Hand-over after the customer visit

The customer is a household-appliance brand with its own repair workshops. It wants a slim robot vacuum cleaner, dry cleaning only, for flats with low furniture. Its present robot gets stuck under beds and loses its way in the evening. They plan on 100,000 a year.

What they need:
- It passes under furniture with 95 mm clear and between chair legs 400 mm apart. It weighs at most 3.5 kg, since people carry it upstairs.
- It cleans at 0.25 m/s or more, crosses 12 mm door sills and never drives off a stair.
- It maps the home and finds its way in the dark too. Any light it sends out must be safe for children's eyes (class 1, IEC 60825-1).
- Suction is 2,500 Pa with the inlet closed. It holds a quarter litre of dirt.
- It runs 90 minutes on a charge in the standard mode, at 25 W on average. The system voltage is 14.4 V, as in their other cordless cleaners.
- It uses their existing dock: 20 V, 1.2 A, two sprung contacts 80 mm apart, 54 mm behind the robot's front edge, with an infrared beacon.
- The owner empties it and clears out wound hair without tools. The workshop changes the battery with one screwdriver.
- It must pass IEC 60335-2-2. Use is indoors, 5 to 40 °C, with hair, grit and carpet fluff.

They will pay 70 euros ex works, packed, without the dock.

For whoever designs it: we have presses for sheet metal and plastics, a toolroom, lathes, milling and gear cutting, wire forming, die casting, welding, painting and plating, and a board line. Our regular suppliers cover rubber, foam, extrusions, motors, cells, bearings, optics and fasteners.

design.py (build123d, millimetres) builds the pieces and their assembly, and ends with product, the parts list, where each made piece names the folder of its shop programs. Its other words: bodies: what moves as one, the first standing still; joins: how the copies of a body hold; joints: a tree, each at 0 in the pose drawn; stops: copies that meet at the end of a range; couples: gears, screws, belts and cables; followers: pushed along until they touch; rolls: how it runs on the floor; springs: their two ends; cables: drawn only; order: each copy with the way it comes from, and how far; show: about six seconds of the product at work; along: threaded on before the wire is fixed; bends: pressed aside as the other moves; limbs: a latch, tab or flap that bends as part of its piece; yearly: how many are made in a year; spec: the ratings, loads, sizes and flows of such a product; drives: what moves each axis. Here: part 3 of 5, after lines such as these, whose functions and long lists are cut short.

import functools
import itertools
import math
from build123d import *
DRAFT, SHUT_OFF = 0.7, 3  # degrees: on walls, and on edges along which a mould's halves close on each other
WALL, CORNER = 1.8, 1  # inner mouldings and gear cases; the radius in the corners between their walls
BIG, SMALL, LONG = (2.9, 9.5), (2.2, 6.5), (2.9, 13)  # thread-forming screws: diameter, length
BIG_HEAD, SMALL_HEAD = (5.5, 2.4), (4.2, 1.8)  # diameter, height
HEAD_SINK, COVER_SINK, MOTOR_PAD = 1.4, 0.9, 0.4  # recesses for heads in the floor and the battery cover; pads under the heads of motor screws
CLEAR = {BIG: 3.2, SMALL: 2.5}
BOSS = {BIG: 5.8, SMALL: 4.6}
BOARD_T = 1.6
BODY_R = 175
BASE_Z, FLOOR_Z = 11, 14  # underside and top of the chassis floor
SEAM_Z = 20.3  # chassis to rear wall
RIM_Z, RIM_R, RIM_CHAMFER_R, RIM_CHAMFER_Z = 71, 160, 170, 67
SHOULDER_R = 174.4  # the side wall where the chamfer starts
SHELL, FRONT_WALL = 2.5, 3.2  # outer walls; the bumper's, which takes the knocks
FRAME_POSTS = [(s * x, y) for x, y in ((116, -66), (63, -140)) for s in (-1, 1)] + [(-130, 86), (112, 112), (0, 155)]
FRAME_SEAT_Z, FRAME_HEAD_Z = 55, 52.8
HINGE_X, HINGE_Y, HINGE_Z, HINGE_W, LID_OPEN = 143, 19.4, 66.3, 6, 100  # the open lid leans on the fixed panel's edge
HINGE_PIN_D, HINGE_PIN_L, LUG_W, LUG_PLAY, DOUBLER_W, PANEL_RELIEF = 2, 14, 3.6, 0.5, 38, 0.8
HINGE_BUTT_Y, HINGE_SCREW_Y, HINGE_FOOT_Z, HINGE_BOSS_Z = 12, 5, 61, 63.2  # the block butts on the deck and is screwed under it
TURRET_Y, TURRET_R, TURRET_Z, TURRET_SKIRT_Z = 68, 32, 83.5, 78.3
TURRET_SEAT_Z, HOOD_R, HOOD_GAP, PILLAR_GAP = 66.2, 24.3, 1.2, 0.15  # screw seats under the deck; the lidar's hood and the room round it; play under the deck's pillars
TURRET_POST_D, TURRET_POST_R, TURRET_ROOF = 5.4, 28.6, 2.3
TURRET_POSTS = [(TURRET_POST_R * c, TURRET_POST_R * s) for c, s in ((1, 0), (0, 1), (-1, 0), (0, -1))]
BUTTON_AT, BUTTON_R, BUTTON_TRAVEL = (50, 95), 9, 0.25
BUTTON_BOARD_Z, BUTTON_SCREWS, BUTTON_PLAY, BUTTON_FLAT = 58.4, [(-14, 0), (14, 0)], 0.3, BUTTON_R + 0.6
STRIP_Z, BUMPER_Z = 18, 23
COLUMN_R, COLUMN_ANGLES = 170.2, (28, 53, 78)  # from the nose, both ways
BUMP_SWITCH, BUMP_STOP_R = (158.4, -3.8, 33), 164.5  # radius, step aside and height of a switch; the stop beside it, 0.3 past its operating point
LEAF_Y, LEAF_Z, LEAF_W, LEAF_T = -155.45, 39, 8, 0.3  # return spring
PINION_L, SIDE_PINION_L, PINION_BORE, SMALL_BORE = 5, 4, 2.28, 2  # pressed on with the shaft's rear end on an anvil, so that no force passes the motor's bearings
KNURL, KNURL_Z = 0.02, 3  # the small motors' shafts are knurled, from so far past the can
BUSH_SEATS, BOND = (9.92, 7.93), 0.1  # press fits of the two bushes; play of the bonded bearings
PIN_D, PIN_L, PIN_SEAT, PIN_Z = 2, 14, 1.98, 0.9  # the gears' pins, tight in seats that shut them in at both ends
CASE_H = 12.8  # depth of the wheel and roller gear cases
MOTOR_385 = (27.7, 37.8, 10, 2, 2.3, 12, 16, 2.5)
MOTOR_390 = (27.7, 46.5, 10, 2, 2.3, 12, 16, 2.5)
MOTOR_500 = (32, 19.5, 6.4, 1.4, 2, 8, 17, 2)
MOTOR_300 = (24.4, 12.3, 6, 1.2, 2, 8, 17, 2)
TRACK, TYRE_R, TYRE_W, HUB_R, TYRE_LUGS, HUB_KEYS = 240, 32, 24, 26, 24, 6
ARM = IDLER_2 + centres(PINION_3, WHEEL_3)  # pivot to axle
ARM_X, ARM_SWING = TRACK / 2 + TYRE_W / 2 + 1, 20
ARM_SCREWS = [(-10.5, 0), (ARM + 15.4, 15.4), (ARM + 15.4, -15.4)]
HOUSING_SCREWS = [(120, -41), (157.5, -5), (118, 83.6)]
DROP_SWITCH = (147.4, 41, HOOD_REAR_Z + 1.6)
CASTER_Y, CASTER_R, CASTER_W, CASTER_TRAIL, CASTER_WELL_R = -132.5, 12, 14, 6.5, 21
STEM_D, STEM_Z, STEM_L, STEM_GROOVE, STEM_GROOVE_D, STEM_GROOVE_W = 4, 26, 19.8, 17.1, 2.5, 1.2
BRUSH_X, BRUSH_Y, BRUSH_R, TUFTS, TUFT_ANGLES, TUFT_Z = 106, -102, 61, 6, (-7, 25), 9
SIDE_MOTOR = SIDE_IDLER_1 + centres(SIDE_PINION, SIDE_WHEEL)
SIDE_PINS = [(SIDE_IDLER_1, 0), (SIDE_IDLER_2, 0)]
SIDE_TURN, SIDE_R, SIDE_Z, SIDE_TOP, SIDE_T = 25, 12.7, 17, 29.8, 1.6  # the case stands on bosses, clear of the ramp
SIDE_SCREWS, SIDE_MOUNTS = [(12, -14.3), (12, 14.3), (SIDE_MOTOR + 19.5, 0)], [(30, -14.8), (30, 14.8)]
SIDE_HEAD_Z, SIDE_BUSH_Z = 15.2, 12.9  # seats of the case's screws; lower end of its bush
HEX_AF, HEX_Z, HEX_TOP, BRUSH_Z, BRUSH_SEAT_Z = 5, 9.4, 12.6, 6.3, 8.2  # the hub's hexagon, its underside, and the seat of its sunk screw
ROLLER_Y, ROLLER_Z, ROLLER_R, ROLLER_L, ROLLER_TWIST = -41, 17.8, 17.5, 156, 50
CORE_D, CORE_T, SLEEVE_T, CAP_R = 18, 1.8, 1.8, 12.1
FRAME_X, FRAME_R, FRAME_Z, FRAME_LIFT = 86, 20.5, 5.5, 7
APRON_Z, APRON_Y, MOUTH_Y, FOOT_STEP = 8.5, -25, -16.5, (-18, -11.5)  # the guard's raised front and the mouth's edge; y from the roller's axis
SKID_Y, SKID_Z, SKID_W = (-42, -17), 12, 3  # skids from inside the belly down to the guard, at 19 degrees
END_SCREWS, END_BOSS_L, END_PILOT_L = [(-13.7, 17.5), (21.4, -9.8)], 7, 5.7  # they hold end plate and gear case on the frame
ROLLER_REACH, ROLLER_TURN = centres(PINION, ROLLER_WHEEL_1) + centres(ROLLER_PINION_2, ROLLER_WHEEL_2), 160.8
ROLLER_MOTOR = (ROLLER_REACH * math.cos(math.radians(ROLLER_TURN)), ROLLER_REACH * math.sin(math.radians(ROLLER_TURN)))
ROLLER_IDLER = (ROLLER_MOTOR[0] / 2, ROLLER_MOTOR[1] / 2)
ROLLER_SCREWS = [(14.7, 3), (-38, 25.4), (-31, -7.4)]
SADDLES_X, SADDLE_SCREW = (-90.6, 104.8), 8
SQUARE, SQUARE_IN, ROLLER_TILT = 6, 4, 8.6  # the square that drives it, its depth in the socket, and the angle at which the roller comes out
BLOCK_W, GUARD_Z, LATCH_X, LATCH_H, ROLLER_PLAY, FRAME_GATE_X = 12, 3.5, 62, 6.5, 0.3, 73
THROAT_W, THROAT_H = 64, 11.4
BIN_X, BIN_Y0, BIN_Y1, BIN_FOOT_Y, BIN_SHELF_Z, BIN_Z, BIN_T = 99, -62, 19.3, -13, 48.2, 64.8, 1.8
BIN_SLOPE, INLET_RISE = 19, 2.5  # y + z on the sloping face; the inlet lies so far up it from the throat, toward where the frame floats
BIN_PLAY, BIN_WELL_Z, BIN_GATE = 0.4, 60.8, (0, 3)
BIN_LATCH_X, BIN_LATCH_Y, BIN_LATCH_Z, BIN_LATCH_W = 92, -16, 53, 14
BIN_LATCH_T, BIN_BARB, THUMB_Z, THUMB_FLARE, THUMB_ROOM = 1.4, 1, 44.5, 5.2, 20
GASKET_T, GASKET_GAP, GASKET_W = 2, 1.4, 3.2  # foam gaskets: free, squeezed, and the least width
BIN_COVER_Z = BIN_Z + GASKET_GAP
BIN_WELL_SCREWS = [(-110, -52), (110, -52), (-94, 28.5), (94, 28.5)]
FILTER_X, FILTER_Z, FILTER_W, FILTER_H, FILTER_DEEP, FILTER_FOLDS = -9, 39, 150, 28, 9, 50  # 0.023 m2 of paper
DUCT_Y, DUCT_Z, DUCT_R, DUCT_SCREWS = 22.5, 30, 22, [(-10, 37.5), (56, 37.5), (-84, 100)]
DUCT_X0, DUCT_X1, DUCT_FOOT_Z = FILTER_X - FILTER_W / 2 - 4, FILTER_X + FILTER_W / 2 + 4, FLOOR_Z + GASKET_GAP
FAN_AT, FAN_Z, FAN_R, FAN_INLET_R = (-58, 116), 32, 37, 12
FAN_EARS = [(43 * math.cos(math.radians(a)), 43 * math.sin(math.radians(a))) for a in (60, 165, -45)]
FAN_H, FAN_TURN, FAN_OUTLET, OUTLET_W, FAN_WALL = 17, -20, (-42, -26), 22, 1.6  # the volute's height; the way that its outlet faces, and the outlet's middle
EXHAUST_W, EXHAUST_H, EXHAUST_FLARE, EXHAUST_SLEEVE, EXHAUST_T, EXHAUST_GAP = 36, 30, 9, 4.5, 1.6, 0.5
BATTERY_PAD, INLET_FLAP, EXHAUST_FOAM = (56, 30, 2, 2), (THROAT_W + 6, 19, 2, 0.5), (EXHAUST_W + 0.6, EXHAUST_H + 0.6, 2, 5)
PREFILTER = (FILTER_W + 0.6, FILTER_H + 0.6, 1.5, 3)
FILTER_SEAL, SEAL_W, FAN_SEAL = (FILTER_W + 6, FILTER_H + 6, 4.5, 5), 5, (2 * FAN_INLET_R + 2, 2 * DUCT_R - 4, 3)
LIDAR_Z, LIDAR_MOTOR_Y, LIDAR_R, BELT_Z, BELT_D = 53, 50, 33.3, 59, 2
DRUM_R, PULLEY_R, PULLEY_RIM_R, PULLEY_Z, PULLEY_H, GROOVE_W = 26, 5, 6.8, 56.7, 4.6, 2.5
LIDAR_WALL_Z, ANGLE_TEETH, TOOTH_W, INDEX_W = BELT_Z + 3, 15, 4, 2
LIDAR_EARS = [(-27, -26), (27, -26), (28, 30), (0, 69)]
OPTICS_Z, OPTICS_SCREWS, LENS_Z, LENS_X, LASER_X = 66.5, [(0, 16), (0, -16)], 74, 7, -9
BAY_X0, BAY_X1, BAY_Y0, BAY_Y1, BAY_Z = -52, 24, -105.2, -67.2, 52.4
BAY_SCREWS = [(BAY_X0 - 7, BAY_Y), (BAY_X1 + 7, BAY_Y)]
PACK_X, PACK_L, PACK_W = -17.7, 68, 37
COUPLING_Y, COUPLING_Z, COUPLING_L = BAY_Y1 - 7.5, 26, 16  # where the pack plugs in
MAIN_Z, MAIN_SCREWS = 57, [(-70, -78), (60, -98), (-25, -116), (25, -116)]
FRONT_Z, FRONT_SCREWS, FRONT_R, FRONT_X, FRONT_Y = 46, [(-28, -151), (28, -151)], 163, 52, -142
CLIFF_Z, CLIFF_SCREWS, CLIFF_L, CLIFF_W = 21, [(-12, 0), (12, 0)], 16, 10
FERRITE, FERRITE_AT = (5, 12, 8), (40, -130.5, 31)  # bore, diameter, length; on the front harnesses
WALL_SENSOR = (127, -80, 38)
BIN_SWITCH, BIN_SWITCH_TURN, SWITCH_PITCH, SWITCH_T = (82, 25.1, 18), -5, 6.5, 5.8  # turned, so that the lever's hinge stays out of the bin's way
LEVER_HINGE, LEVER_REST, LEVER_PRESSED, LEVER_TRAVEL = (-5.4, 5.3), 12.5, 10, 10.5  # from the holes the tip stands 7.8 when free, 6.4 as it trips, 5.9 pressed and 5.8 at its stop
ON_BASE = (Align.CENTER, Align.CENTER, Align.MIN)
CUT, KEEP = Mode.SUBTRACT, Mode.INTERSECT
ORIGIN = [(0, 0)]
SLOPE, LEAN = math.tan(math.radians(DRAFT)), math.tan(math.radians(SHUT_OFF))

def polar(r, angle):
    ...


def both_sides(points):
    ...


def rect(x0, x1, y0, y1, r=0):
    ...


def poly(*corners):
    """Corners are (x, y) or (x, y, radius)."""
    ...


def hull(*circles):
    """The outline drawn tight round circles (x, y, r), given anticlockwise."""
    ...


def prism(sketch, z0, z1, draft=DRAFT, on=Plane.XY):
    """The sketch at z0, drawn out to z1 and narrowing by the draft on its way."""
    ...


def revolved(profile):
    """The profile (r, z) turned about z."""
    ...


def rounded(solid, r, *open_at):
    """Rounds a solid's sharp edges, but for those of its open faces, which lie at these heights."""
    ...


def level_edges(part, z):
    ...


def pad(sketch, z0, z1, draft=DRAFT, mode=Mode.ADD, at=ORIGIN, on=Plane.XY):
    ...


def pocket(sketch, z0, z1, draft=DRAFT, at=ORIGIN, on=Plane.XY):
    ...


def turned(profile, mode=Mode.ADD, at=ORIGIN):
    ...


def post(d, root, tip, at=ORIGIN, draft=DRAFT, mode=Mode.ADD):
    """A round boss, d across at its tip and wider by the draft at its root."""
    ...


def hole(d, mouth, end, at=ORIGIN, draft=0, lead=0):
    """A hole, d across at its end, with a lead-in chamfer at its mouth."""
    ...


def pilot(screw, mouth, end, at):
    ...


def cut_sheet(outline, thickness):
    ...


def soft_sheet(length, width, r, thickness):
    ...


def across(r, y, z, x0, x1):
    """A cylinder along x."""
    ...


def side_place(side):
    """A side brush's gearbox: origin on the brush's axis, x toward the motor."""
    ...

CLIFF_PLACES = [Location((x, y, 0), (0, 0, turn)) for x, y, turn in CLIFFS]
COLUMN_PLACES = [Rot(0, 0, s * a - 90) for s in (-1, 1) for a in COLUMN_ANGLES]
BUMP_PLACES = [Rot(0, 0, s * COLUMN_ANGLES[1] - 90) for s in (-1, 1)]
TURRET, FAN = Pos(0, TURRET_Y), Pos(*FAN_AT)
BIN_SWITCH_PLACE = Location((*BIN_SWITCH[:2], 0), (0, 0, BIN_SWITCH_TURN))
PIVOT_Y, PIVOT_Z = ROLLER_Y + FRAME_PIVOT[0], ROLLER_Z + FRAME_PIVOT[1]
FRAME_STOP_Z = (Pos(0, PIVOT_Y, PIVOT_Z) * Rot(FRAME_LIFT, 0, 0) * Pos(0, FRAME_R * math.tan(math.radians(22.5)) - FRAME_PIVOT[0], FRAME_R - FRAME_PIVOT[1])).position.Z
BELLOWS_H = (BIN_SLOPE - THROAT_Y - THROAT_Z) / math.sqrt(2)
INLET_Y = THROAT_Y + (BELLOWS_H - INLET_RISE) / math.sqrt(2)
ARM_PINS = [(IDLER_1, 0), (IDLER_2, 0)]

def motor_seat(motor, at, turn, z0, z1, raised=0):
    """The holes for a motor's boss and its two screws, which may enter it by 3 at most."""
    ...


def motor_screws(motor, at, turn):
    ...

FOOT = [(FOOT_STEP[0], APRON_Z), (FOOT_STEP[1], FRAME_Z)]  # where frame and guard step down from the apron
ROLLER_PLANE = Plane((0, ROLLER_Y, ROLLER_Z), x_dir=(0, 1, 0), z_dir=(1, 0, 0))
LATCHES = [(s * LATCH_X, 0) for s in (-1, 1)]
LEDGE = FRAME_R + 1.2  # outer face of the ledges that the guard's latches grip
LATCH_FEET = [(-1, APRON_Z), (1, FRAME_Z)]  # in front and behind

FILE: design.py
def make_roller_core():
    with BuildPart() as core:
        Cylinder(CORE_D / 2, ROLLER_L)
        Cylinder(CORE_D / 2 - CORE_T, ROLLER_L, mode=CUT)
    return core.part


def chevron(section, start):
    """A strip along the roller that winds one way from start to the right end, and the other way to the left."""
    rate = ROLLER_TWIST / (ROLLER_L / 2)
    face = section.face().moved(Location((0, 0, start), (0, 0, start * rate - ROLLER_TWIST / 2)))
    half = Solid.extrude_linear_with_rotation(face, (0, 0, start), (0, 0, ROLLER_L / 2 - start), ROLLER_TWIST - start * rate)
    return [half, half.mirror(Plane.XY)]


def make_roller_sleeve():
    r = CORE_D / 2 + SLEEVE_T
    with BuildPart() as sleeve:
        Cylinder(r, ROLLER_L)
        with Locations(Rot(0, 0, 0), Rot(0, 0, 180)):
            add(chevron(poly((r - 0.8, -0.9), (ROLLER_R, -0.45), (ROLLER_R, 0.45), (r - 0.8, 0.9)), 2.5))
        Cylinder(CORE_D / 2, ROLLER_L, mode=CUT)
    return sleeve.part


def make_bristle_row():
    """Nylon tufts on a flexible backing strip."""
    r, pitch = CORE_D / 2 + SLEEVE_T, 5
    with BuildSketch() as backing:
        Circle(r + 0.9)
        Circle(r, mode=CUT)
        Rectangle(2 * r, 4.4, align=(Align.MIN, Align.CENTER), mode=KEEP)
    with BuildPart() as row:
        add(chevron(backing.sketch, 0))
        with Locations(*[Location((0, 0, s * z), (0, 0, ROLLER_TWIST * (2 * z / ROLLER_L - 0.5))) * Pos(r + 0.5, 0) * Rot(0, 90, 0) for s in (-1, 1) for z in range(pitch, ROLLER_L // 2 - 1, pitch)]):
            Cone(1.2, 1.9, ROLLER_Z - r - 0.65, align=ON_BASE)  # free, they reach 0.7 past the floor; they are drawn as short as it bends them
    return row.part


def roller_cap():
    """Spigot, flange and hair guard, which both ends share; z = 0 is the core's end."""
    r = CORE_D / 2 - CORE_T - 0.03
    turned([(r - 1.6, 0), (r - 1.4, -8), (r - 0.5, -8), (r - 0.09, -7.6), (r, 0), (CAP_R, 0), (CAP_R - 0.07, 5.3), (CAP_R - 1.1, 5.3), (CAP_R - 1.2, 1.8), (0, 1.8), (0, 0)])


ROLLER_END = FRAME_X - ROLLER_L / 2  # from the core to the frame's end
SQUARE_TIP = ROLLER_END - 2.2 + SQUARE_IN


def make_roller_drive_cap():
    neck = SQUARE_TIP - 1.6
    half = SQUARE / 2 - (neck - 1.8) * SLOPE - 0.02
    with BuildPart() as cap:
        roller_cap()
        pad(rect(-SQUARE / 2, SQUARE / 2, -SQUARE / 2, SQUARE / 2, 0.6), 1.8, neck)
        pad(rect(-half, half, -half, half, 0.6), neck, SQUARE_TIP, 12)  # lets it tilt in the socket
        hole(2.4, 0, SQUARE_TIP - 2, draft=1)
    return cap.part


def make_roller_idle_cap():
    with BuildPart() as cap:
        roller_cap()
        turned([(0, 1.8), (3.3, 1.8), (3.2, ROLLER_END - 0.6), (2.1, ROLLER_END - 0.6), (2.1, ROLLER_END + 0.2), (0, ROLLER_END + 0.2)])
        hole(2.91, ROLLER_END + 0.2, ROLLER_END - 7, draft=0.6)
    return cap.part


def make_roller_bearing_block():
    with BuildPart() as block:
        pad(rect(-BLOCK_W / 2, BLOCK_W / 2, -BLOCK_W / 2, BLOCK_W / 2, 1.5), 0, 5)
        hole(6.92, 0, 3, lead=0.3)
        hole(5.2, 3, 3.9)
    return block.part


def latch_windows():
    """The holes under the latches' barbs, through which the mould forms them. They lean on the three sides where its halves close on each other."""
    def window(x, s, foot, beyond, draft):
        return prism(rect(x - 4, x + 4, ROLLER_Y + s * (LEDGE + beyond), ROLLER_Y + s * (LEDGE - 1.6)), GUARD_Z - 1, foot + LATCH_H + 0.7, draft)

    return [window(x, s, foot, 0.37, DRAFT) & window(x, s, foot, 2, SHUT_OFF) for x, _ in LATCHES for s, foot in LATCH_FEET]


def make_roller_guard():
    """Crumbs pass under its apron; a sill slides along the belly onto its two skids, and lifts the frame."""
    half, arm, block_x = FRAME_R + 0.3, LEDGE + 0.15, -FRAME_X - 2.7
    latches, middle = [(x, ROLLER_Y) for x, _ in LATCHES], [(0, ROLLER_Y)]
    section = poly((APRON_Y, APRON_Z - 1), (MOUTH_Y, FRAME_Z), (FOOT_STEP[1], GUARD_Z), (half, GUARD_Z), (half, FRAME_Z), *FOOT[::-1], (APRON_Y, APRON_Z))
    skid = poly((SKID_Y[0], SKID_Z), (SKID_Y[1], GUARD_Z), (FOOT_STEP[1], GUARD_Z), *FOOT[::-1], (-half - 0.3, APRON_Z), (-half - 0.5, SKID_Z + 1), (SKID_Y[0], SKID_Z + 1))
    with BuildPart() as guard:
        pad(section, -FRAME_X - 7, FRAME_X, 0, at=middle, on=Plane.YZ)
        with Locations(*both_sides([(FRAME_X - SKID_W / 2 - 0.1, ROLLER_Y)])):
            add(prism(skid, -SKID_W, SKID_W, 0, Plane.YZ) & prism(rect(-SKID_W / 2 + 0.1, SKID_W / 2 - 0.1, -60, 60), SKID_Z + 2, GUARD_Z - 1))
        pad(rect(-7, 7, ROLLER_Y + half - 1, ROLLER_Y + arm + 1.15), FRAME_Z, GUARD_Z + 0.4, 0, at=LATCHES)
        for s in (-1, 1):
            pocket(rect(s * 1.2, s * (ROLLER_L / 2 + 1), ROLLER_Y + MOUTH_Y, ROLLER_Y + 13.2, 2), GUARD_Z, APRON_Z, 1)
        for s, foot in LATCH_FEET:
            tip = foot + LATCH_H + 2.5
            pad(poly((s * arm, foot), (s * (arm + 1.15), foot), (s * (arm + 1.05), tip), (s * (arm + 0.08), tip)), -6, 6, 0, at=latches, on=Plane.YZ)
        add(latch_windows(), mode=CUT)
        for s, foot in LATCH_FEET:  # barbs with a ramp of 40 degrees, so that a pull of about 30 N at one end takes the guard off
            catch = foot + LATCH_H
            barb = [(arm + 0.5, catch - 0.73), (arm - 0.7, catch + 0.7), (arm - 0.7, catch + 1), (arm + 0.08, catch + 2.5), (arm + 0.5, catch + 2.5)]
            pad(poly(*[(s * y, z) for y, z in barb]), -3.2, 3.2, 0, at=latches, on=Plane.YZ)
        pad(rect(block_x - 1.6, block_x + 1.6, ROLLER_Y - 4, ROLLER_Y + 4), FRAME_Z, ROLLER_Z - BLOCK_W / 2 - 0.1)  # holds the bearing block in
    return guard.part


LIP_SECTION = [(14, GUARD_Z), (14, GUARD_Z - 0.6), (10.5, 0.7), (11, 0.2), (16, GUARD_Z - 1.2), (20, GUARD_Z - 1.2), (20, GUARD_Z)]


def make_floor_lip():
    with BuildPart() as lip:
        pad(poly(*LIP_SECTION), -ROLLER_L / 2, ROLLER_L / 2, 0, on=Plane.YZ)
    return lip.part


# Bin and air path
def bin_steps(grow, top, bottom, valley, *crest):
    """The bin's front from the side, grown all round: a shelf over the roller, a slope, and the foot behind it."""
    foot, shelf, slope = BIN_FOOT_Y - grow, BIN_SHELF_Z - grow, BIN_SLOPE - grow * math.sqrt(2)
    return [(40, top), (-80, top), (-80, shelf), (slope - shelf, shelf, valley), (foot, slope - foot, valley), (foot + 0.2, bottom, *crest)]


def bin_rear(z):
    return BIN_Y1 - (BIN_Z - z) * SLOPE


def filter_window(grow):
    return rect(FILTER_X - FILTER_W / 2 - grow, FILTER_X + FILTER_W / 2 + grow, FILTER_Z - FILTER_H / 2 - grow, FILTER_Z + FILTER_H / 2 + grow, 3 + grow / 2)


def through_rear(sketch, y0, y1):
    return prism(sketch, -y0, -y1, 0, Plane.XZ)


def bin_tub(less):
    """The bin, less a wall. It has a channel for a latch at each end, and a lead-in behind for the filter's seal and the bin switch."""
    valley, floor = CORNER + less, FLOOR_Z + less
    x, y, end, heel = BIN_LATCH_X - less, THUMB_ROOM / 2 + less, BIN_X - less, bin_rear(FLOOR_Z) - 3 - 1.2 * less
    right = [(end, BIN_Y0 + less, 5 - less), (end, BIN_LATCH_Y - y, 4.5 - less), (x, BIN_LATCH_Y - y, valley), (x, BIN_LATCH_Y + y, valley), (end, BIN_LATCH_Y + y, 4.5 - less), (end, BIN_Y1 - less, 5 - less)]
    plan = prism(poly(*right, *[(-u, *rest) for u, *rest in right[::-1]]), BIN_Z, 0)
    side = poly(*bin_steps(-less, BIN_Z, floor, valley, 4 - less), (heel, floor, 4 - less), (heel + 12, floor + 20))
    return rounded(plan & prism(side, -120, 120, 0, Plane.YZ), CORNER + BIN_T - less, BIN_Z)


def make_bin():
    barb = [(BIN_LATCH_X - 0.5, BIN_LATCH_Z), (BIN_LATCH_X + BIN_BARB, BIN_LATCH_Z), (BIN_LATCH_X + BIN_BARB, BIN_LATCH_Z + 0.6), (BIN_LATCH_X - 0.5, BIN_LATCH_Z + 4)]
    with BuildPart() as tub:
        add(bin_tub(0))
        add(bin_tub(BIN_T), mode=CUT)
        add([through_rear(poly(*[(s * x, z) for x, z in barb]), BIN_LATCH_Y - 3, BIN_LATCH_Y + 3) for s in (-1, 1)])
        pocket(rect(-THROAT_W / 2, THROAT_W / 2, INLET_Y - 3.8, INLET_Y + 4, 1.5), BIN_SHELF_Z, BIN_SLOPE - INLET_Y - 6, 0)
        add(through_rear(filter_window(0), BIN_Y1 - 4, BIN_Y1 + 1), mode=CUT)
    return tub.part


def latch_eyes():
    return [prism(rect(BIN_LATCH_Y - 3.3, BIN_LATCH_Y + 3.3, BIN_LATCH_Z - 0.03, BIN_LATCH_Z + 4), s * BIN_LATCH_X, s * 130, 0, Plane.YZ) for s in (-1, 1)]


GASKET_HOLE = (BIN_LATCH_X - GASKET_W, BIN_Y0 + GASKET_W, BIN_Y1 - GASKET_W)  # x, and y in front and behind


def thumb_notches():
    """The cover ends at each latch, so that the mould reaches the flared tab under it."""
    y = BIN_LATCH_W / 2 + 0.5
    return [prism(rect(s * (BIN_LATCH_X + 0.15 + BIN_LATCH_T), s * 130, BIN_LATCH_Y - y, BIN_LATCH_Y + y), BIN_COVER_Z, RIM_Z, 0) for s in (-1, 1)]


LATCH_INSIDE = [(0.15, BIN_COVER_Z), (0.3, BIN_LATCH_Z - 2.5), (0.3 + THUMB_FLARE, THUMB_Z)]  # out from the channel's floor, and z
LATCH_OUTSIDE = [(u + BIN_LATCH_T * wide, z + up) for (u, z), wide, up in zip(LATCH_INSIDE, (1, 1, 0.75), (0, 0.5, 0.9))]


def at_latches(section):
    """The latches narrow toward their tabs, since the mould's halves close on each other along their edges."""
    taper = prism(rect(-120, 120, BIN_LATCH_Y - BIN_LATCH_W / 2, BIN_LATCH_Y + BIN_LATCH_W / 2), BIN_COVER_Z, THUMB_Z - 1, SHUT_OFF)
    return [through_rear(poly(*[(s * (BIN_LATCH_X + u), z) for u, z in section]), BIN_Y0, BIN_Y1) & taper for s in (-1, 1)]


def make_bin_cover():
    """A finger under a flared tab frees its latch with about 4 N."""
    x, y0, y1 = (size + step for size, step in zip(GASKET_HOLE, (-0.2, 0.2, -0.2)))
    top, rib, grips = BIN_COVER_Z + BIN_T, BIN_COVER_Z - 8, [(0, -28), (0, -6)]
    with BuildPart() as cover:
        pad(rect(-BIN_X, BIN_X, BIN_Y0, BIN_Y1, 5), BIN_COVER_Z, top, 0)
        add(thumb_notches(), mode=CUT)
        add(prism(rect(-x, x, y0, y1, 3.2), BIN_COVER_Z, rib) - prism(rect(-x + 1.3, x - 1.3, y0 + 1.3, y1 - 1.3, 2), rib, BIN_COVER_Z))
        add(at_latches(LATCH_INSIDE + LATCH_OUTSIDE[::-1]))
        add(latch_eyes(), mode=CUT)
        with Locations(*grips):  # two finger wells, pinched to lift the bin
            add(rounded(prism(rect(-25, 25, -9.3, 9.3, 6), BIN_COVER_Z, top - 11, 3), CORNER + 1.6, BIN_COVER_Z))
            add(rounded(prism(rect(-23.5, 23.5, -7.7, 7.7, 4.5), top, top - 9.3, 3), CORNER, top), mode=CUT)
        fillet([edge for edge in level_edges(cover, BIN_COVER_Z) if abs((edge @ 0.5).X) < x - 1 and y0 + 1 < (edge @ 0.5).Y < y1 - 1], CORNER)
    return cover.part


GASKET_END = [(BIN_X, BIN_Y0, 5), *[(x, BIN_LATCH_Y + s * (BIN_LATCH_W / 2 + 0.5)) for s in (-1, 1) for x in (BIN_X, BIN_LATCH_X)[::-s]], (BIN_X, BIN_Y1, 5)]
GASKET_OUTLINE = GASKET_END + [(-x, *rest) for x, *rest in GASKET_END[::-1]]


def make_bin_gasket():
    """Foam under the cover, which the bin's rim squeezes by 30%."""
    x, y0, y1 = GASKET_HOLE
    with BuildPart() as gasket:
        add(cut_sheet(GASKET_OUTLINE, GASKET_T))
        pocket(rect(-x, x, y0, y1, 3.2), 0, GASKET_T, 0)
    return gasket.part


def make_inlet_flap():
    """Glued along its upper edge; the air lifts it, and it falls shut when the fan stops."""
    return soft_sheet(*INLET_FLAP)


def well_windows(y0, y1):
    """For the filter's seal, and for the bin switch."""
    return [through_rear(filter_window(4), y0, y1), through_rear(rect(BIN_SWITCH[0] - 7.5, BIN_SWITCH[0] + 7.5, FLOOR_Z - 1, BIN_SWITCH[2] + SWITCH_T + 1), y0, y1)]

def well_shape(wall):
    """The room for the bin, grown by a wall."""
    grow = BIN_PLAY + wall
    plan = prism(rect(-BIN_X - grow, BIN_X + grow, BIN_Y0 - grow, BIN_Y1 + grow, 5 + grow), BIN_Z, 0)
    side = poly(*bin_steps(grow, BIN_WELL_Z, FLOOR_Z, CORNER + WALL - wall), (40, FLOOR_Z))
    return rounded(plan & prism(side, -120, 120, 0, Plane.YZ), CORNER + wall, BIN_WELL_Z, FLOOR_Z)


def make_bin_well():
    with BuildPart() as well:
        add(well_shape(WALL))
        for x, y in BIN_WELL_SCREWS:
            root = (math.copysign(BIN_X - 3, x), y) if y < 0 else (x, BIN_Y1 - 3)
            pad(hull((x, y, 3.6), (*root, 5)), BIN_WELL_Z, BIN_WELL_Z - 2, 0)
        pad(rect(-0.9, 0.9, -40, -34), BIN_SHELF_Z - 1, FRAME_STOP_Z, at=both_sides([(45, 0)]))  # upper stop of the roller's frame
        add(well_shape(0), mode=CUT)
        pad(rect(-1, 1, BIN_Y0 - 1.3, BIN_Y0 + 0.1), BIN_SHELF_Z - 0.7, BIN_WELL_Z - 1, at=both_sides([(60, 0)]))  # ribs that hold the bin against the filter's seal
        pocket(rect(-THROAT_W / 2 - 2, THROAT_W / 2 + 2, INLET_Y - 6.5, INLET_Y + 4.6, 2), BIN_SHELF_Z - 1, BIN_SLOPE - INLET_Y - 10, 0)
        add(well_windows(BIN_Y1 - 2, BIN_Y1 + 4), mode=CUT)
        hole(CLEAR[BIG], BIN_WELL_Z, BIN_WELL_Z - 2, BIN_WELL_SCREWS)
    return well.part


BELLOWS_FLANGE, BELLOWS_T, BELLOWS_FOLD, LIP_FLARE, LIP_PRESS = BELLOWS_H - BIN_PLAY - WALL, 0.8, 2.5, 0.9, 0.3
BELLOWS_WAY = [  # its bore: height over the throat, shift up the slope, and growth all round
    (0, 0, 0), (BELLOWS_T, 0, 0), (BELLOWS_FLANGE / 2, INLET_RISE / 2, BELLOWS_FOLD), (BELLOWS_FLANGE - BELLOWS_T, INLET_RISE, 0), (BELLOWS_FLANGE, INLET_RISE, 0),
    (BELLOWS_H + LIP_PRESS, INLET_RISE, LIP_FLARE)]


def throat_outline(rise, grow):
    return rect(-THROAT_W / 2 - grow, THROAT_W / 2 + grow, -rise - THROAT_H / 2 - grow, THROAT_H / 2 + grow - rise, 1.6 + grow)


def bellows_tube(walls):
    """The bore, grown by a wall at each of its sections."""
    return Solid.make_loft([throat_outline(rise, grow + wall).wire().moved(Pos(0, 0, z)) for (z, rise, grow), wall in zip(BELLOWS_WAY, walls)], True)


def make_inlet_bellows():
    """z = 0 is the throat of the roller's frame. One flange is glued round the throat and one under the bin well; the fold between them
    follows the frame's float, 6 along the slope and 3 toward the bin. The thin lip beyond is drawn into the bin, which it seals on."""
    with BuildPart() as bellows:
        add(bellows_tube([BELLOWS_T * wide for wide in (1.4, 1.4, 1.4, 1.4, 1.05, 1.05)]))
        pad(throat_outline(0, 2.7), 0, BELLOWS_T, 0)
        pad(throat_outline(INLET_RISE - 0.8, 4.4), BELLOWS_FLANGE - BELLOWS_T, BELLOWS_FLANGE, 0)
        add(bellows_tube([0] * len(BELLOWS_WAY)), mode=CUT)
    return bellows.part


def make_filter_seal():
    """Foam, which the bin squeezes by 29%."""
    length, width, _, thickness = FILTER_SEAL
    with BuildPart() as seal:
        add(soft_sheet(*FILTER_SEAL))
        add(soft_sheet(length - 2 * SEAL_W, width - 2 * SEAL_W, 2, thickness), mode=CUT)
    return seal.part


def make_prefilter():
    """Washable open-cell foam, tucked into the filter's frame; it keeps fluff out of the pleats."""
    return soft_sheet(*PREFILTER)


def duct_shape(less):
    """A chamber behind the filter and a channel to the fan, less a wall."""
    top, crest, corner = FILTER_Z + FILTER_H / 2 + 4.5, *((CORNER, 1.8) if less else (2.2, 3))
    chamber = prism(rect(DUCT_X0 + less, DUCT_X1 - less, DUCT_Y - 0.3 + less, DUCT_Y + 10.8 - less, corner), DUCT_FOOT_Z, top - less)
    channel = prism(hull((FAN_AT[0], 0, DUCT_R - less), (*FAN_AT, DUCT_R - less)), DUCT_FOOT_Z, DUCT_Z - less)
    channel = rounded(channel, crest, DUCT_FOOT_Z) & prism(rect(-200, 200, DUCT_Y + 5, 200), 0, RIM_Z, 0)
    return rounded(rounded(chamber, crest, DUCT_FOOT_Z) + channel, CORNER + less, DUCT_FOOT_Z)


def make_fan_duct():
    """Open below, where it stands on its gasket; the three screw bosses reach the floor and set the squeeze."""
    with BuildPart() as duct:
        add(duct_shape(0))
        post(BOSS[BIG], DUCT_FOOT_Z, FLOOR_Z + 10.2, DUCT_SCREWS)
        post(BOSS[BIG], DUCT_FOOT_Z, FLOOR_Z, DUCT_SCREWS)
        pad(rect(-1, 1, -5, 0), DUCT_FOOT_Z, FLOOR_Z + 8, at=[*DUCT_SCREWS[:2], Location((*DUCT_SCREWS[2], 0), (0, 0, 90))])
        add(duct_shape(WALL), mode=CUT)
        pilot(BIG, FLOOR_Z, FLOOR_Z + 8.6, DUCT_SCREWS)
        add(through_rear(filter_window(-2), DUCT_Y - 1, DUCT_Y + 3), mode=CUT)
        hole(2 * FAN_INLET_R + 2, DUCT_Z, DUCT_Z - WALL, [FAN_AT])
    return duct.part


LINER_EDGE = 0.6
LINER_X0, LINER_X1, LINER_R = DUCT_X0 - LINER_EDGE, DUCT_X1 + LINER_EDGE, DUCT_R + LINER_EDGE
LINER_Y0, LINER_Y1 = DUCT_Y - 0.3 - LINER_EDGE, DUCT_Y + 10.8 + LINER_EDGE
LINER_OUTLINE = [(LINER_X0, LINER_Y0, 3), (LINER_X1, LINER_Y0, 3), (LINER_X1, LINER_Y1, 3), (FAN_AT[0] + LINER_R, LINER_Y1),
                 *[(FAN_AT[0] + s * LINER_R, FAN_AT[1] + LINER_R, DUCT_R - 1) for s in (1, -1)], (FAN_AT[0] - LINER_R, LINER_Y1), (LINER_X0, LINER_Y1, 3)]


def make_duct_gasket():
    """Foam that lines the floor under the duct, whose walls squeeze it by 30%."""
    return cut_sheet(LINER_OUTLINE, GASKET_T)


def make_fan_seal():
    """Foam, which the fan squeezes by a third."""
    return ring(*FAN_SEAL)


OUTLET = Plane((FAN * Rot(0, 0, FAN_TURN) * Pos(*FAN_OUTLET, FAN_Z + FAN_H / 2)).position, x_dir=(*polar(1, FAN_TURN - 90), 0), z_dir=(*polar(1, FAN_TURN + 180), 0))


def inside_wall(gap):
    """The room inside the rear wall, less a gap, as seen from the fan's outlet."""
    wall = [(BODY_R - SHELL - gap - (BODY_R - SHOULDER_R) * (z - SEAM_Z) / (RIM_CHAMFER_Z - SEAM_Z), z) for z in (0, TURRET_Z)]
    return revolved([(0, 0), *wall, (0, TURRET_Z)]).moved(OUTLET.location.inverse())


def exhaust_way(wall):
    """A funnel from the fan's outlet, and a mouth that widens by the draft toward the grille."""
    throat, mouth, far = (OUTLET_W - 2 * FAN_WALL, FAN_H - 2 * FAN_WALL), (EXHAUST_W, EXHAUST_H), 40
    sections = [(0, throat, 1.4 * wall), (EXHAUST_FLARE, mouth, wall), (far, mouth, wall + far * SLOPE)]
    way = Solid.make_loft([rect(-w / 2 - t, w / 2 + t, -h / 2 - t, h / 2 + t, 1.5 + t).wire().moved(Pos(0, 0, z)) for z, (w, h), t in sections], True)
    return way.fillet(CORNER + wall, level_edges(way, EXHAUST_FLARE))


def make_exhaust_duct():
    """z = 0 is the fan's outlet, which its sleeve grips. Its mouth stops short of the wall, so that the fan stays free in its rubber."""
    x, y = OUTLET_W / 2 + 0.05, FAN_H / 2 + 0.05
    with BuildPart() as duct:
        add(exhaust_way(EXHAUST_T))
        pad(rect(-x - EXHAUST_T, x + EXHAUST_T, -y - EXHAUST_T, y + EXHAUST_T, 1.5), 2.5, -EXHAUST_SLEEVE)
        fillet([edge for edge in duct.edges() if 0.5 < edge.bounding_box().min.Z and edge.bounding_box().max.Z < 2.5], CORNER)
        add(exhaust_way(0), mode=CUT)
        pocket(rect(-x, x, -y, y), 0, -EXHAUST_SLEEVE, -DRAFT)
        add(inside_wall(EXHAUST_GAP), mode=KEEP)
    return duct.part


def make_exhaust_foam():
    """Open-cell foam, tucked into the duct's mouth behind the grille."""
    return soft_sheet(*EXHAUST_FOAM)


# Lidar, whose pieces have their origin on the turret's axis
def lidar_outline(less):
    return hull((0, 0, LIDAR_R - less), (0, LIDAR_MOTOR_Y, 13.6 - less))


def make_lidar_base():
    top = LIDAR_Z + WALL
    with BuildPart() as base:
        pad(lidar_outline(0), LIDAR_Z, LIDAR_WALL_Z)
        for x, y in LIDAR_EARS:
            pad(hull((x, y, 3.6), (0.8 * x, 0.8 * y, 5)), LIDAR_Z, top, 0)
        add(rounded(prism(lidar_outline(1.7), LIDAR_WALL_Z, top), CORNER, LIDAR_WALL_Z), mode=CUT)
        turned([(0, top), (17, top), (17, LIDAR_Z), (15, LIDAR_Z, CORNER), (14.9, top - 6.6), (8.3, top - 6.6, CORNER), (8.2, top - 11), (0, top - 11)])  # seats of the bearing and the slip ring
        hole(26.2, top, top - 2.1, draft=3, lead=0.3)
        hole(26 + BOND, top - 2.1, top - 5)
        hole(23, top - 5, top - 5.4)
        hole(12.5, top - 5.4, top - 11, draft=0.6, lead=0.3)
        index, *others = [Rot(0, 0, 360 * k / ANGLE_TEETH - 90) for k in range(ANGLE_TEETH)]
        pad(rect(20, 21.3, -TOOTH_W / 2, TOOTH_W / 2), top, top + 3, 0, at=others)  # teeth for the angle sensor
        pad(rect(20, 21.3, -INDEX_W / 2, INDEX_W / 2), top, top + 3, 0, at=[index])  # the narrow one, toward the nose, is the zero mark
        motor_seat(MOTOR_300, (0, LIDAR_MOTOR_Y), 0, LIDAR_Z, top)
        hole(CLEAR[BIG], LIDAR_Z, top, LIDAR_EARS)
    return base.part


ROTOR_Z = BELT_Z + 3  # top of the rotor's disc


def make_lidar_rotor():
    top, low = LIDAR_Z + WALL, BELT_Z - BELT_D / 2 - 0.15
    with BuildPart() as rotor:
        turned([(3.95, ROTOR_Z), (DRUM_R - 0.06, ROTOR_Z, 0.8), (DRUM_R, low, 0.6), (DRUM_R + 2.3, low), (DRUM_R + 2.3, low - 1.1), (DRUM_R - 1.5, low - 1.1), (DRUM_R - 1.7, ROTOR_Z - 1.6, 0.8),
                (9.9, ROTOR_Z - 1.6, 0.8), (9.8, top), (8.5 - BOND / 2, top), (8.5 - BOND / 2, top - 2.9), (8.25, top - 5), (7, top - 5), (6.85, ROTOR_Z - 2.5, 0.6), (3.95, ROTOR_Z - 2.5)])
        post(BOSS[SMALL], ROTOR_Z, OPTICS_Z, OPTICS_SCREWS)
        pilot(SMALL, OPTICS_Z, ROTOR_Z - 1.6, OPTICS_SCREWS)
        hole(2.4, ROTOR_Z, ROTOR_Z - 1.6, [(16, 0)])  # for the angle sensor's lead
    return rotor.part


def lidar_ports(y0):
    return [Solid.make_cone(d / 2, d / 2 + 0.3, 30, Plane((x, y0, LENS_Z), z_dir=(0, -1, 0))) for x, d in ((LENS_X, 8.4), (LASER_X, 6.4))]


def make_lidar_hood():
    """Its rim is the upper flange of the belt's groove."""
    rim, top, r = BELT_Z + BELT_D / 2 + 0.15, TURRET_Z - TURRET_ROOF - HOOD_GAP, HOOD_R
    with BuildPart() as hood:
        turned([(DRUM_R, rim), (DRUM_R + 2.3, rim), (DRUM_R + 2.3, rim + 1.1), (DRUM_R + 1.4, rim + 1.1, 0.6), (DRUM_R + 1.3, ROTOR_Z + 1.3, 1.3), (r, ROTOR_Z + 1.3, 0.7), (r - 0.25, top - 0.8), (r - 1, top),
                (0, top), (0, top - 1.4), (r - 1.65, top - 1.4, 0.7), (r - 1.4, ROTOR_Z), (DRUM_R - 0.03, ROTOR_Z, 0.7)])
        add(lidar_ports(-18), mode=CUT)
    return hood.part


def make_lidar_pulley():
    low = BELT_Z - PULLEY_Z - GROOVE_W / 2
    with BuildPart() as pulley:
        Cylinder(PULLEY_RIM_R, PULLEY_H, align=ON_BASE)
        turned([(PULLEY_R, low), (PULLEY_RIM_R, low), (PULLEY_RIM_R, low + GROOVE_W), (PULLEY_R, low + GROOVE_W)], CUT)
        hole(SMALL_BORE, 0, PULLEY_H)
    return pulley.part


# Bought parts, drawn to their outer sizes
@functools.cache
def screw(d, length, head_d, head_h, point):
    """A pan head screw with a cross recess; z = 0 is under its head."""
    with BuildPart() as part:
        turned([(0, -length), (d / 2 - (0.4 * d if point > 1 else point), -length), (d / 2, point - length), (d / 2, 0), (head_d / 2, 0), (head_d / 2, 0.55 * head_h), (0.32 * head_d, head_h), (0, head_h)])
        pocket(rect(-0.26 * head_d, 0.26 * head_d, -0.06 * head_d, 0.06 * head_d), head_h, 0.4 * head_h, 0, [Rot(0, 0, 0), Rot(0, 0, 90)])
    return part.part


def make_big_screw():
    return screw(*BIG, *BIG_HEAD, 2.3)


def make_long_screw():
    return screw(*LONG, *BIG_HEAD, 2.3)


def make_small_screw():
    return screw(*SMALL, *SMALL_HEAD, 1.8)


def make_motor_screw():
    return screw(2.5, 5, 5, 2.1, 0.3)


def make_hub_screw():
    return screw(2.5, 8, 5, 2.1, 0.3)


def make_small_motor_screw():
    return screw(2, 4, 4, 1.6, 0.25)


def dowel(d, length):
    with BuildPart() as pin:
        Cylinder(d / 2, length, align=ON_BASE)
        chamfer(pin.edges().filter_by(GeomType.CIRCLE), d / 10)
    return pin.part


def make_gear_pin():
    return dowel(PIN_D, PIN_L)


def make_hinge_pin():
    return dowel(HINGE_PIN_D, HINGE_PIN_L)


def make_caster_pin():
    return dowel(3, 20)


def make_roller_pin():
    return dowel(3, 10)


def make_magnet():
    return dowel(6, 3)


def ring(bore, outside, length):
    with BuildPart() as part:
        Cylinder(outside / 2, length, align=ON_BASE)
        Cylinder(bore / 2, length, align=ON_BASE, mode=CUT)
    return part.part


def make_large_bush():
    return ring(6, 10, 6)


def make_small_bush():
    return ring(4, 8, 4)


def make_idle_bearing_inner():
    return ring(3, 4.3, 3)


def make_idle_bearing_outer():
    return ring(4.4, 7, 3)


def make_drive_bearing_inner():
    return ring(12, 13.8, 4)


def make_drive_bearing_outer():
    return ring(13.9, 18, 4)


def make_lidar_bearing_inner():
    return ring(17, 19.9, 5)


def make_lidar_bearing_outer():
    return ring(20, 26, 5)


def make_encoder_magnet():
    return ring(MOTOR_385[4] + 0.03, 14, 2.5)


def make_ferrite_ring():
    return ring(*FERRITE)


def make_stem_ring():
    """O-ring 2.5 x 1. It holds the caster in, and lets it be pulled out for cleaning."""
    with BuildPart() as o_ring:
        Torus(STEM_GROOVE_D / 2 + 0.5, 0.5)
    return o_ring.part


def motor_can(motor, encoder=False):
    """z = 0 is the face that seats on the product; the can lies below it."""
    d, length, boss, boss_h, shaft, _, pitch, thread = motor
    with BuildPart() as can:
        turned([(0, boss_h), (boss / 2, boss_h), (boss / 2, 0), (d / 2 - 0.8, 0), (d / 2, -0.8), (d / 2, -0.85 * length), (d / 2 - 0.5, -0.85 * length), (d / 2 - 0.5, -length),
                (boss / 2, -length), (boss / 2, -length - 1.5), (0, -length - 1.5)])
        pad(rect(-0.25, 0.25, -1.3, 1.3), -length, -length - 3.5, 0, at=[(-0.36 * d, 0), (0.36 * d, 0)])  # terminals
        if encoder:  # its board with two Hall sensors and a socket
            post(d - 1, -length - 1, -length - 2, draft=0)
            pad(rect(8, 9.6, -2, 2), -length - 2, -length - 5, 0, at=[Rot(0, 0, 45), Rot(0, 0, 135)])
            pad(rect(-6, 6, -12, -8), -length - 2, -length - 7, 0)
        hole(shaft + 0.05, boss_h, -length - 2 if encoder else -3)
        hole(thread, 0, -4, [(-pitch / 2, 0), (pitch / 2, 0)])
    return can.part


def motor_shaft(motor, back, knurled=False):
    with BuildPart() as shaft:
        post(motor[4], back, motor[5], draft=0)
        if knurled:
            post(motor[4] + KNURL, KNURL_Z, motor[5], draft=0)
        chamfer(shaft.edges().group_by(Axis.Z)[-1], 0.2)
    return shaft.part


def make_wheel_motor():
    return motor_can(MOTOR_385, True)


def make_wheel_motor_shaft():
    return motor_shaft(MOTOR_385, -MOTOR_385[1] - 5.2)


def make_roller_motor():
    return motor_can(MOTOR_390)


def make_roller_motor_shaft():
    return motor_shaft(MOTOR_390, -2.9)


def make_side_motor():
    return motor_can(MOTOR_500)


def make_side_motor_shaft():
    return motor_shaft(MOTOR_500, -2.9, knurled=True)


def make_lidar_motor():
    return motor_can(MOTOR_300)


def make_lidar_motor_shaft():
    return motor_shaft(MOTOR_300, -2.9, knurled=True)


def make_lidar_belt():
    big, small = DRUM_R + BELT_D / 2, PULLEY_R + BELT_D / 2
    with BuildPart() as belt:
        with BuildSketch(Plane((0, -big, 0), z_dir=(1, 0, 0))):
            Circle(BELT_D / 2)
        path = hull((0, 0, big), (0, LIDAR_MOTOR_Y, small)).wire()
        sweep(path=path)
    return belt.part


def make_slip_ring():
    with BuildPart() as capsule:
        post(12.4, LIDAR_Z + WALL - 11, ROTOR_Z - 4, draft=0)
        hole(7.9, ROTOR_Z - 4, ROTOR_Z - 9)
    return capsule.part


def make_slip_ring_rotor():
    with BuildPart() as shaft:
        post(7.8, ROTOR_Z - 8.9, ROTOR_Z, draft=0)
    return shaft.part


def make_lidar_optics():
    """Laser, lens and line sensor on their board."""
    z = OPTICS_Z + 1.2
    with BuildPart() as optics:
        post(42, OPTICS_Z, z, draft=0)
        pad(rect(-16, 16, -11, 3, 2), z, LENS_Z + 4.2, 0)
        pad(rect(-3, 15, 3, 4.6), z, LENS_Z + 4, 0)
        pad(rect(-12, -5, 6, 13), z, z + 1.2, 0)
        add([Solid.make_cylinder(r, 9, Plane((x, -10.5, LENS_Z), z_dir=(0, -1, 0))) for x, r in ((LENS_X, 3.8), (LASER_X, 2.8))])
        hole(CLEAR[SMALL], OPTICS_Z, z, OPTICS_SCREWS)
    return optics.part


def make_angle_sensor():
    with BuildPart() as fork:
        pad(rect(17.6, 23.7, -2, 2), ROTOR_Z - 1.6, LIDAR_Z + WALL + 0.8, 0)
        pocket(rect(19.4, 22, -2, 2), ROTOR_Z - 3.4, LIDAR_Z, 0)
    return fork.part


def make_fan_case():
    """Volute, stator and driver; z = 0 is the face with the inlet."""
    with BuildPart() as case:
        for less, mode in ((0, Mode.ADD), (FAN_WALL, CUT)):
            post(2 * (FAN_R - less), less, FAN_H - less, draft=0, mode=mode)
            pad(rect(FAN_OUTLET[0], 0, FAN_OUTLET[1] - OUTLET_W / 2 + less, FAN_OUTLET[1] + OUTLET_W / 2 - less), less, FAN_H - less, 0, mode, [Rot(0, 0, FAN_TURN)])
            if not less:
                post(44, FAN_H, FAN_H + 10, draft=3)
                pad(rect(-5, 5, -26.5, -21), FAN_H, FAN_H + 5, 0)  # socket
                for x, y in FAN_EARS:
                    pad(hull((x, y, 5), (0.75 * x, 0.75 * y, 6)), 0.5, 2.5, 0)
        hole(2 * FAN_INLET_R, 0, FAN_WALL)
        hole(28, FAN_H - FAN_WALL, FAN_H + 7)
        post(20, FAN_H + 7, FAN_H, draft=0)  # stator
        hole(3.05, FAN_H, FAN_H + 7)
        hole(6, 0, 3, FAN_EARS)
    return case.part


def make_fan_impeller():
    """Shrouded wheel 60 across, with the motor's outer rotor and shaft."""
    with BuildSketch() as blade:
        with BuildLine():
            ThreePointArc(polar(12.5, 0), polar(21, 36), polar(29.7, 62))
            Line(polar(29.7, 62), polar(29.7, 66))
            ThreePointArc(polar(29.7, 66), polar(21, 40), polar(12.5, 6))
            Line(polar(12.5, 6), polar(12.5, 0))
        make_face()
    with BuildPart() as impeller:
        turned([(FAN_INLET_R, 2.2), (FAN_INLET_R + 1.2, 2.2), (FAN_INLET_R + 1.2, 5), (30, 5), (30, 6), (FAN_INLET_R, 6)])
        pad(blade.sketch, 6, 12, 0, at=[Rot(0, 0, 40 * k) for k in range(9)])
        turned([(0, 7), (4, 9), (4, 12), (30, 12), (30, 13.2), (13, 13.2), (13, FAN_H + 6), (10.4, FAN_H + 6), (10.4, FAN_H - 0.3), (1.5, FAN_H - 0.3), (1.5, FAN_H + 6.9), (0, FAN_H + 6.9)])
    return impeller.part


def make_fan_grommet():
    with BuildPart() as grommet:
        turned([(2, -1), (4.3, -1), (4.3, 0.5), (3, 0.5), (3, 2.5), (4.3, 2.5), (4.3, 3.5), (2, 3.5)])
    return grommet.part


def make_fan_spacer():
    """The screw clamps it to the post, and not the rubber."""
    with BuildPart() as spacer:
        turned([(1.55, -1), (2, -1), (2, 3.5), (4, 3.5), (4, 4), (1.55, 4)])
    return spacer.part


def make_filter():
    """Pleated paper in a soft frame; z = 0 is the inside of the bin's wall, and the spigot is squeezed into the window."""
    x, y, top = FILTER_W / 2, FILTER_H / 2, FILTER_DEEP + PREFILTER[3]
    zigzag = [((x - 2) * (k / FILTER_FOLDS - 1), FILTER_DEEP - 1.3 if k % 2 else 0.1 - BIN_T) for k in range(2 * FILTER_FOLDS + 1)]
    with BuildPart() as cartridge:
        pad(rect(-x - 2, x + 2, -y - 2, y + 2, 3), 0, top, 0)
        pad(rect(-x - 0.3, x + 0.3, -y - 0.3, y + 0.3, 3), 0, -BIN_T, 0)
        pocket(rect(-x + 2.1, x - 2.1, -y + 2, y - 2), -BIN_T, top, 0)
        pocket(rect(-x, x, -y, y, 1.2), FILTER_DEEP, top, 0)
        pad(poly(*zigzag, *[(u, z + 1.2) for u, z in zigzag[::-1]]), 1.9 - y, y - 1.9, 0, on=Plane.XZ)
    return cartridge.part


def make_battery():
    """Four 18650 cells, two by two, with their protection board under a shrink sleeve."""
    r = PACK_W / 4
    with BuildPart() as pack:
        pad(rect(-2 * r, 2 * r, 0, PACK_W, r), -PACK_L / 2, PACK_L / 2, 0, on=Plane.YZ)
    return pack.part


def make_battery_coupling():
    """Socket and plug, mated; the plug pulls out downward."""
    with BuildPart() as coupling:
        pad(rect(-5.3, 0, -4.9, 4.9), 5, COUPLING_L, 0)
        pad(rect(-4.8, -0.5, -4.7, 4.7), 0, 5, 0)
        pad(rect(-6.5, -4.8, -1.5, 1.5), 1, 8, 0)  # latch
    return coupling.part


def make_switch_case():
    """Subminiature microswitch; the origin lies between its two holes, and the lever is on the +y side."""
    with BuildPart() as case:
        pad(rect(-6.4, 6.4, -1.5, 5, 0.4), 0, SWITCH_T, 0)
        pad(rect(-0.25, 0.25, -5, -1.5), 2.3, 3.5, 0, at=[(-5.08, 0), (0, 0), (5.08, 0)])
        hole(2, 0, SWITCH_T, [(-SWITCH_PITCH / 2, 0), (SWITCH_PITCH / 2, 0)])
        pocket(rect(-2.75, -0.25, 2.2, 5), 2.05, 3.75, 0)
        hole(1.3, 1.2, 4.6, [LEVER_HINGE])
    return case.part


def make_switch_lever():
    """The origin lies on its hinge; it is drawn at rest."""
    with BuildPart() as lever:
        post(1.2, 1.3, 4.5, draft=0)
        pad(rect(0, 10.8, -0.15, 0.15), 1.3, 4.5, 0, at=[Rot(0, 0, LEVER_REST)])
        pad(rect(3.1, 4.7, -1.3, 0.8), 2.15, 3.65, 0)  # the plunger, which follows it
    return lever.part


def make_tact_switch():
    with BuildPart() as body:
        pad(rect(-3, 3, -3, 3), 0, 3.5, 0)
        pad(rect(-4.5, 4.5, -0.35, 0.35), 0, 0.3, 0, at=[(0, -2.25), (0, 2.25)])
        hole(3.7, 3.5, 2.7 - BUTTON_TRAVEL)
    return body.part


def make_tact_switch_stem():
    with BuildPart() as stem:
        post(3.5, 2.7, 5, draft=0)
    return stem.part


def make_main_switch():
    """Rocker switch; z = 0 is the panel's face."""
    with BuildPart() as switch:
        pad(rect(-10.5, 10.5, -7.5, 7.5), 0, 2, 0)
        pad(rect(-9.5, 9.5, -6.35, 6.35), 0, -11, 0)
        pad(poly((-8.3, 2), (8.3, 2), (8.3, 5), (0, 3.1), (-8.3, 3.1)), -5, 5, 0, on=Plane.XZ)
        pad(rect(-0.4, 0.4, -2.4, 2.4), -11, -17, 0, at=[(-3.5, 0), (3.5, 0)])
        pad(rect(-10, 10, -2, 2), -WALL - 0.05, -WALL - 2, 0)  # latches
    return switch.part


def make_speaker():
    """z = 0 is the rim's front, and the magnet points up."""
    with BuildPart() as speaker:
        turned([(0, 1.4), (5, 2), (12, 0.6), (12, 0), (14, 0), (14, 1.1), (11.4, 3.1), (6.75, 3.1), (6.75, 5), (0, 5)])
        pad(rect(-2.6, 2.6, -10.7, -7), 3.1, 3.7, 0)
    return speaker.part


def make_wall_sensor():
    """It looks along +x."""
    with BuildPart() as sensor:
        pad(rect(-4, 16, -8, 8, 1), 0, BOARD_T, 0)
        pad(rect(8, 16, -7, 7), BOARD_T, 9, 0)
        pad(rect(3, 7, -4, 4), BOARD_T, 6, 0)  # socket
        add([across(2, y, 5.5, 16, 17.5) for y in (-3.5, 3.5)])
        hole(CLEAR[SMALL], 0, BOARD_T)
    return sensor.part


# Where the pieces lie. Pairs are listed left (-x), then right (+x).
SIDES, HERE, FLIP = (-1, 1), Location(), Rot(180, 0, 0)


def facing(at, z_dir, x_dir=(1, 0, 0)):
    return Plane(at, x_dir=x_dir, z_dir=z_dir).location


def seats(place, points, z, turn=HERE):
    return [place * Pos(x, y, z) * turn for x, y in points]


def switch_place(x, y, z, lever, tip):
    """lever: the side, in y, that the lever is on; tip: the way, in x, that it points."""
    return facing((x, y, z if lever * tip > 0 else z + SWITCH_T), (0, 0, lever * tip), (tip, 0, 0))


ARMS = [facing((s * ARM_X, ARM, TYRE_R), (s, 0, 0), (0, -1, 0)) for s in SIDES]
WHEELS = [arm * Pos(ARM, 0) for arm in ARMS]
DRIVES = [side_place(s) for s in SIDES]
SIDE_MOTORS = [drive * Pos(SIDE_MOTOR, 0, SIDE_TOP + SIDE_T) * Rot(0, 0, 90) * FLIP for drive in DRIVES]
BRUSHES = [Location((s * BRUSH_X, BRUSH_Y, 0), (0, 0, angle)) for s, angle in zip(SIDES, TUFT_ANGLES)]
CASTER = Pos(0, CASTER_Y)
CASTER_AXLE = facing((0, CASTER_Y + CASTER_TRAIL, CASTER_R), (1, 0, 0), (0, 1, 0))
ROLLER_AXIS, MESH = ROLLER_PLANE.location, Rot(0, 0, ROLLER_TURN)
ROLLER, GEARBOX = ROLLER_AXIS * MESH, ROLLER_AXIS * Pos(0, 0, FRAME_X)
IDLE_END = ROLLER_AXIS * Pos(0, 0, -FRAME_X - 0.2) * FLIP
ROLLER_DRIVE = GEARBOX * Pos(*ROLLER_MOTOR) * MESH
LIDAR_DRIVE, LIDAR_BEARING = TURRET * Pos(0, LIDAR_MOTOR_Y, LIDAR_Z), TURRET * Pos(0, 0, LIDAR_Z + WALL - 5)
BLOWER, KEY = FAN * Pos(0, 0, FAN_Z), Pos(*BUTTON_AT, BUTTON_BOARD_Z)
COUPLING = facing((BAY_X1 + (BAY_Z - COUPLING_Z) * SLOPE, COUPLING_Y, COUPLING_Z), (-SLOPE, 0, 1), (1, 0, SLOPE))
FLAP = facing((0, INLET_Y + 0.2, BIN_SLOPE + BIN_T * math.sqrt(2) - INLET_Y - 0.2), (0, 1, 1))
LEAF = facing((0, LEAF_Y, LEAF_Z), (0, -1, 0))
CARTRIDGE = facing((FILTER_X, bin_rear(FILTER_Z) - BIN_T, FILTER_Z), (0, -1, SLOPE))
HINGE_BLOCKS = [Pos(s * HINGE_X, 0) * Plane.YZ.location for s in SIDES]
SWITCHES = ([switch_place(s * DROP_SWITCH[0], *DROP_SWITCH[1:], 1, -s) for s in SIDES]
            + [place * Rot(0, 0, 90) * switch_place(s * BUMP_SWITCH[1], -BUMP_SWITCH[0], BUMP_SWITCH[2], -1, s) for s, place in zip(SIDES, BUMP_PLACES)]
            + [BIN_SWITCH_PLACE * switch_place(0, 0, BIN_SWITCH[2], -1, 1)])
SWITCH_NAMES, PRESSED = ["left drop switch", "right drop switch", "left bumper switch", "right bumper switch", "bin switch"], [0, 0, 0, 0, LEVER_PRESSED]

BIG_SCREWS = {
    "left housing": seats(HERE, [(-x, y) for x, y in HOUSING_SCREWS], TYRE_R + 2.2),
    "right housing": seats(HERE, HOUSING_SCREWS, TYRE_R + 2.2),
    "left brush": seats(DRIVES[0], SIDE_MOUNTS, SIDE_HEAD_Z, FLIP),
    "right brush": seats(DRIVES[1], SIDE_MOUNTS, SIDE_HEAD_Z, FLIP),
    "bin well": seats(HERE, BIN_WELL_SCREWS, BIN_WELL_Z),
    "duct": seats(HERE, DUCT_SCREWS, BASE_Z + HEAD_SINK, FLIP),
    "lidar": seats(TURRET, LIDAR_EARS, LIDAR_Z + WALL),
    "main board": seats(HERE, MAIN_SCREWS, MAIN_Z + BOARD_T),
    "turret": seats(TURRET, TURRET_POSTS, TURRET_SEAT_Z, FLIP),
    "top frame": seats(HERE, FRAME_POSTS, FRAME_HEAD_Z, FLIP),
}

SMALL_SCREWS = {
    "left arm": seats(ARMS[0], ARM_SCREWS, CASE_H + WALL),
    "right arm": seats(ARMS[1], ARM_SCREWS, CASE_H + WALL),
    "left gearbox": seats(DRIVES[0], SIDE_SCREWS, SIDE_TOP + SIDE_T),
    "right gearbox": seats(DRIVES[1], SIDE_SCREWS, SIDE_TOP + SIDE_T),
    "left brush": seats(BRUSHES[0], ORIGIN, BRUSH_SEAT_Z, FLIP),
    "right brush": seats(BRUSHES[1], ORIGIN, BRUSH_SEAT_Z, FLIP),
    "roller gearbox": seats(GEARBOX, ROLLER_SCREWS, CASE_H + WALL),
    "roller case": seats(GEARBOX, END_SCREWS, WALL),
    "roller end": seats(ROLLER_AXIS, END_SCREWS, -FRAME_X - 2, FLIP),
    "pivot caps": seats(HERE, [(x, PIVOT_Y + SADDLE_SCREW) for x in SADDLES_X], PIVOT_Z + 2),
    "optics": seats(TURRET, OPTICS_SCREWS, OPTICS_Z + 1.2),
    "cliff boards": [seat for place in CLIFF_PLACES for seat in seats(place, CLIFF_SCREWS, CLIFF_Z + BOARD_T)],
    "front board": seats(HERE, FRONT_SCREWS, FRONT_Z + BOARD_T),
    "wall sensor": seats(Pos(*WALL_SENSOR), ORIGIN, BOARD_T),
    "spring": seats(LEAF, ORIGIN, LEAF_T),
    "hinges": seats(HERE, both_sides([(HINGE_X, HINGE_SCREW_Y)]), HINGE_FOOT_Z, FLIP),
    "button board": seats(KEY, BUTTON_SCREWS, 0, FLIP),
    "bumper": [place * Pos(COLUMN_R, 0, BUMPER_Z - WALL) * FLIP for place in COLUMN_PLACES],
    "battery cover": seats(HERE, BAY_SCREWS, BASE_Z + 0.2 + COVER_SINK, FLIP),
}
MOTOR_SCREWS = {
    "left arm": seats(ARMS[0], motor_screws(MOTOR_385, (0, 0), 90), WALL + MOTOR_PAD),
    "right arm": seats(ARMS[1], motor_screws(MOTOR_385, (0, 0), 90), WALL + MOTOR_PAD),
    "roller": seats(ROLLER_DRIVE, motor_screws(MOTOR_390, (0, 0), 90), WALL + MOTOR_PAD),
}
SMALL_MOTOR_SCREWS = {
    "left": seats(SIDE_MOTORS[0], motor_screws(MOTOR_500, (0, 0), 0), SIDE_T),
    "right": seats(SIDE_MOTORS[1], motor_screws(MOTOR_500, (0, 0), 0), SIDE_T),
    "lidar": seats(LIDAR_DRIVE, motor_screws(MOTOR_300, (0, 0), 0), WALL),
}
GEAR_PINS = {
    "left arm": seats(ARMS[0], ARM_PINS, PIN_Z),
    "right arm": seats(ARMS[1], ARM_PINS, PIN_Z),
    "left gearbox": seats(DRIVES[0], SIDE_PINS, SIDE_Z + 0.2),
    "right gearbox": seats(DRIVES[1], SIDE_PINS, SIDE_Z + 0.2),
    "roller": seats(GEARBOX, [ROLLER_IDLER], PIN_Z),
}


def every(places):
    return [place for group in places.values() for place in group]


def named(name, places):
    """The copies' names, by the group that they are in."""
    numbers = itertools.count(1)
    return {key: [f"{name}-{next(numbers)}" for _ in group] for key, group in places.items()}
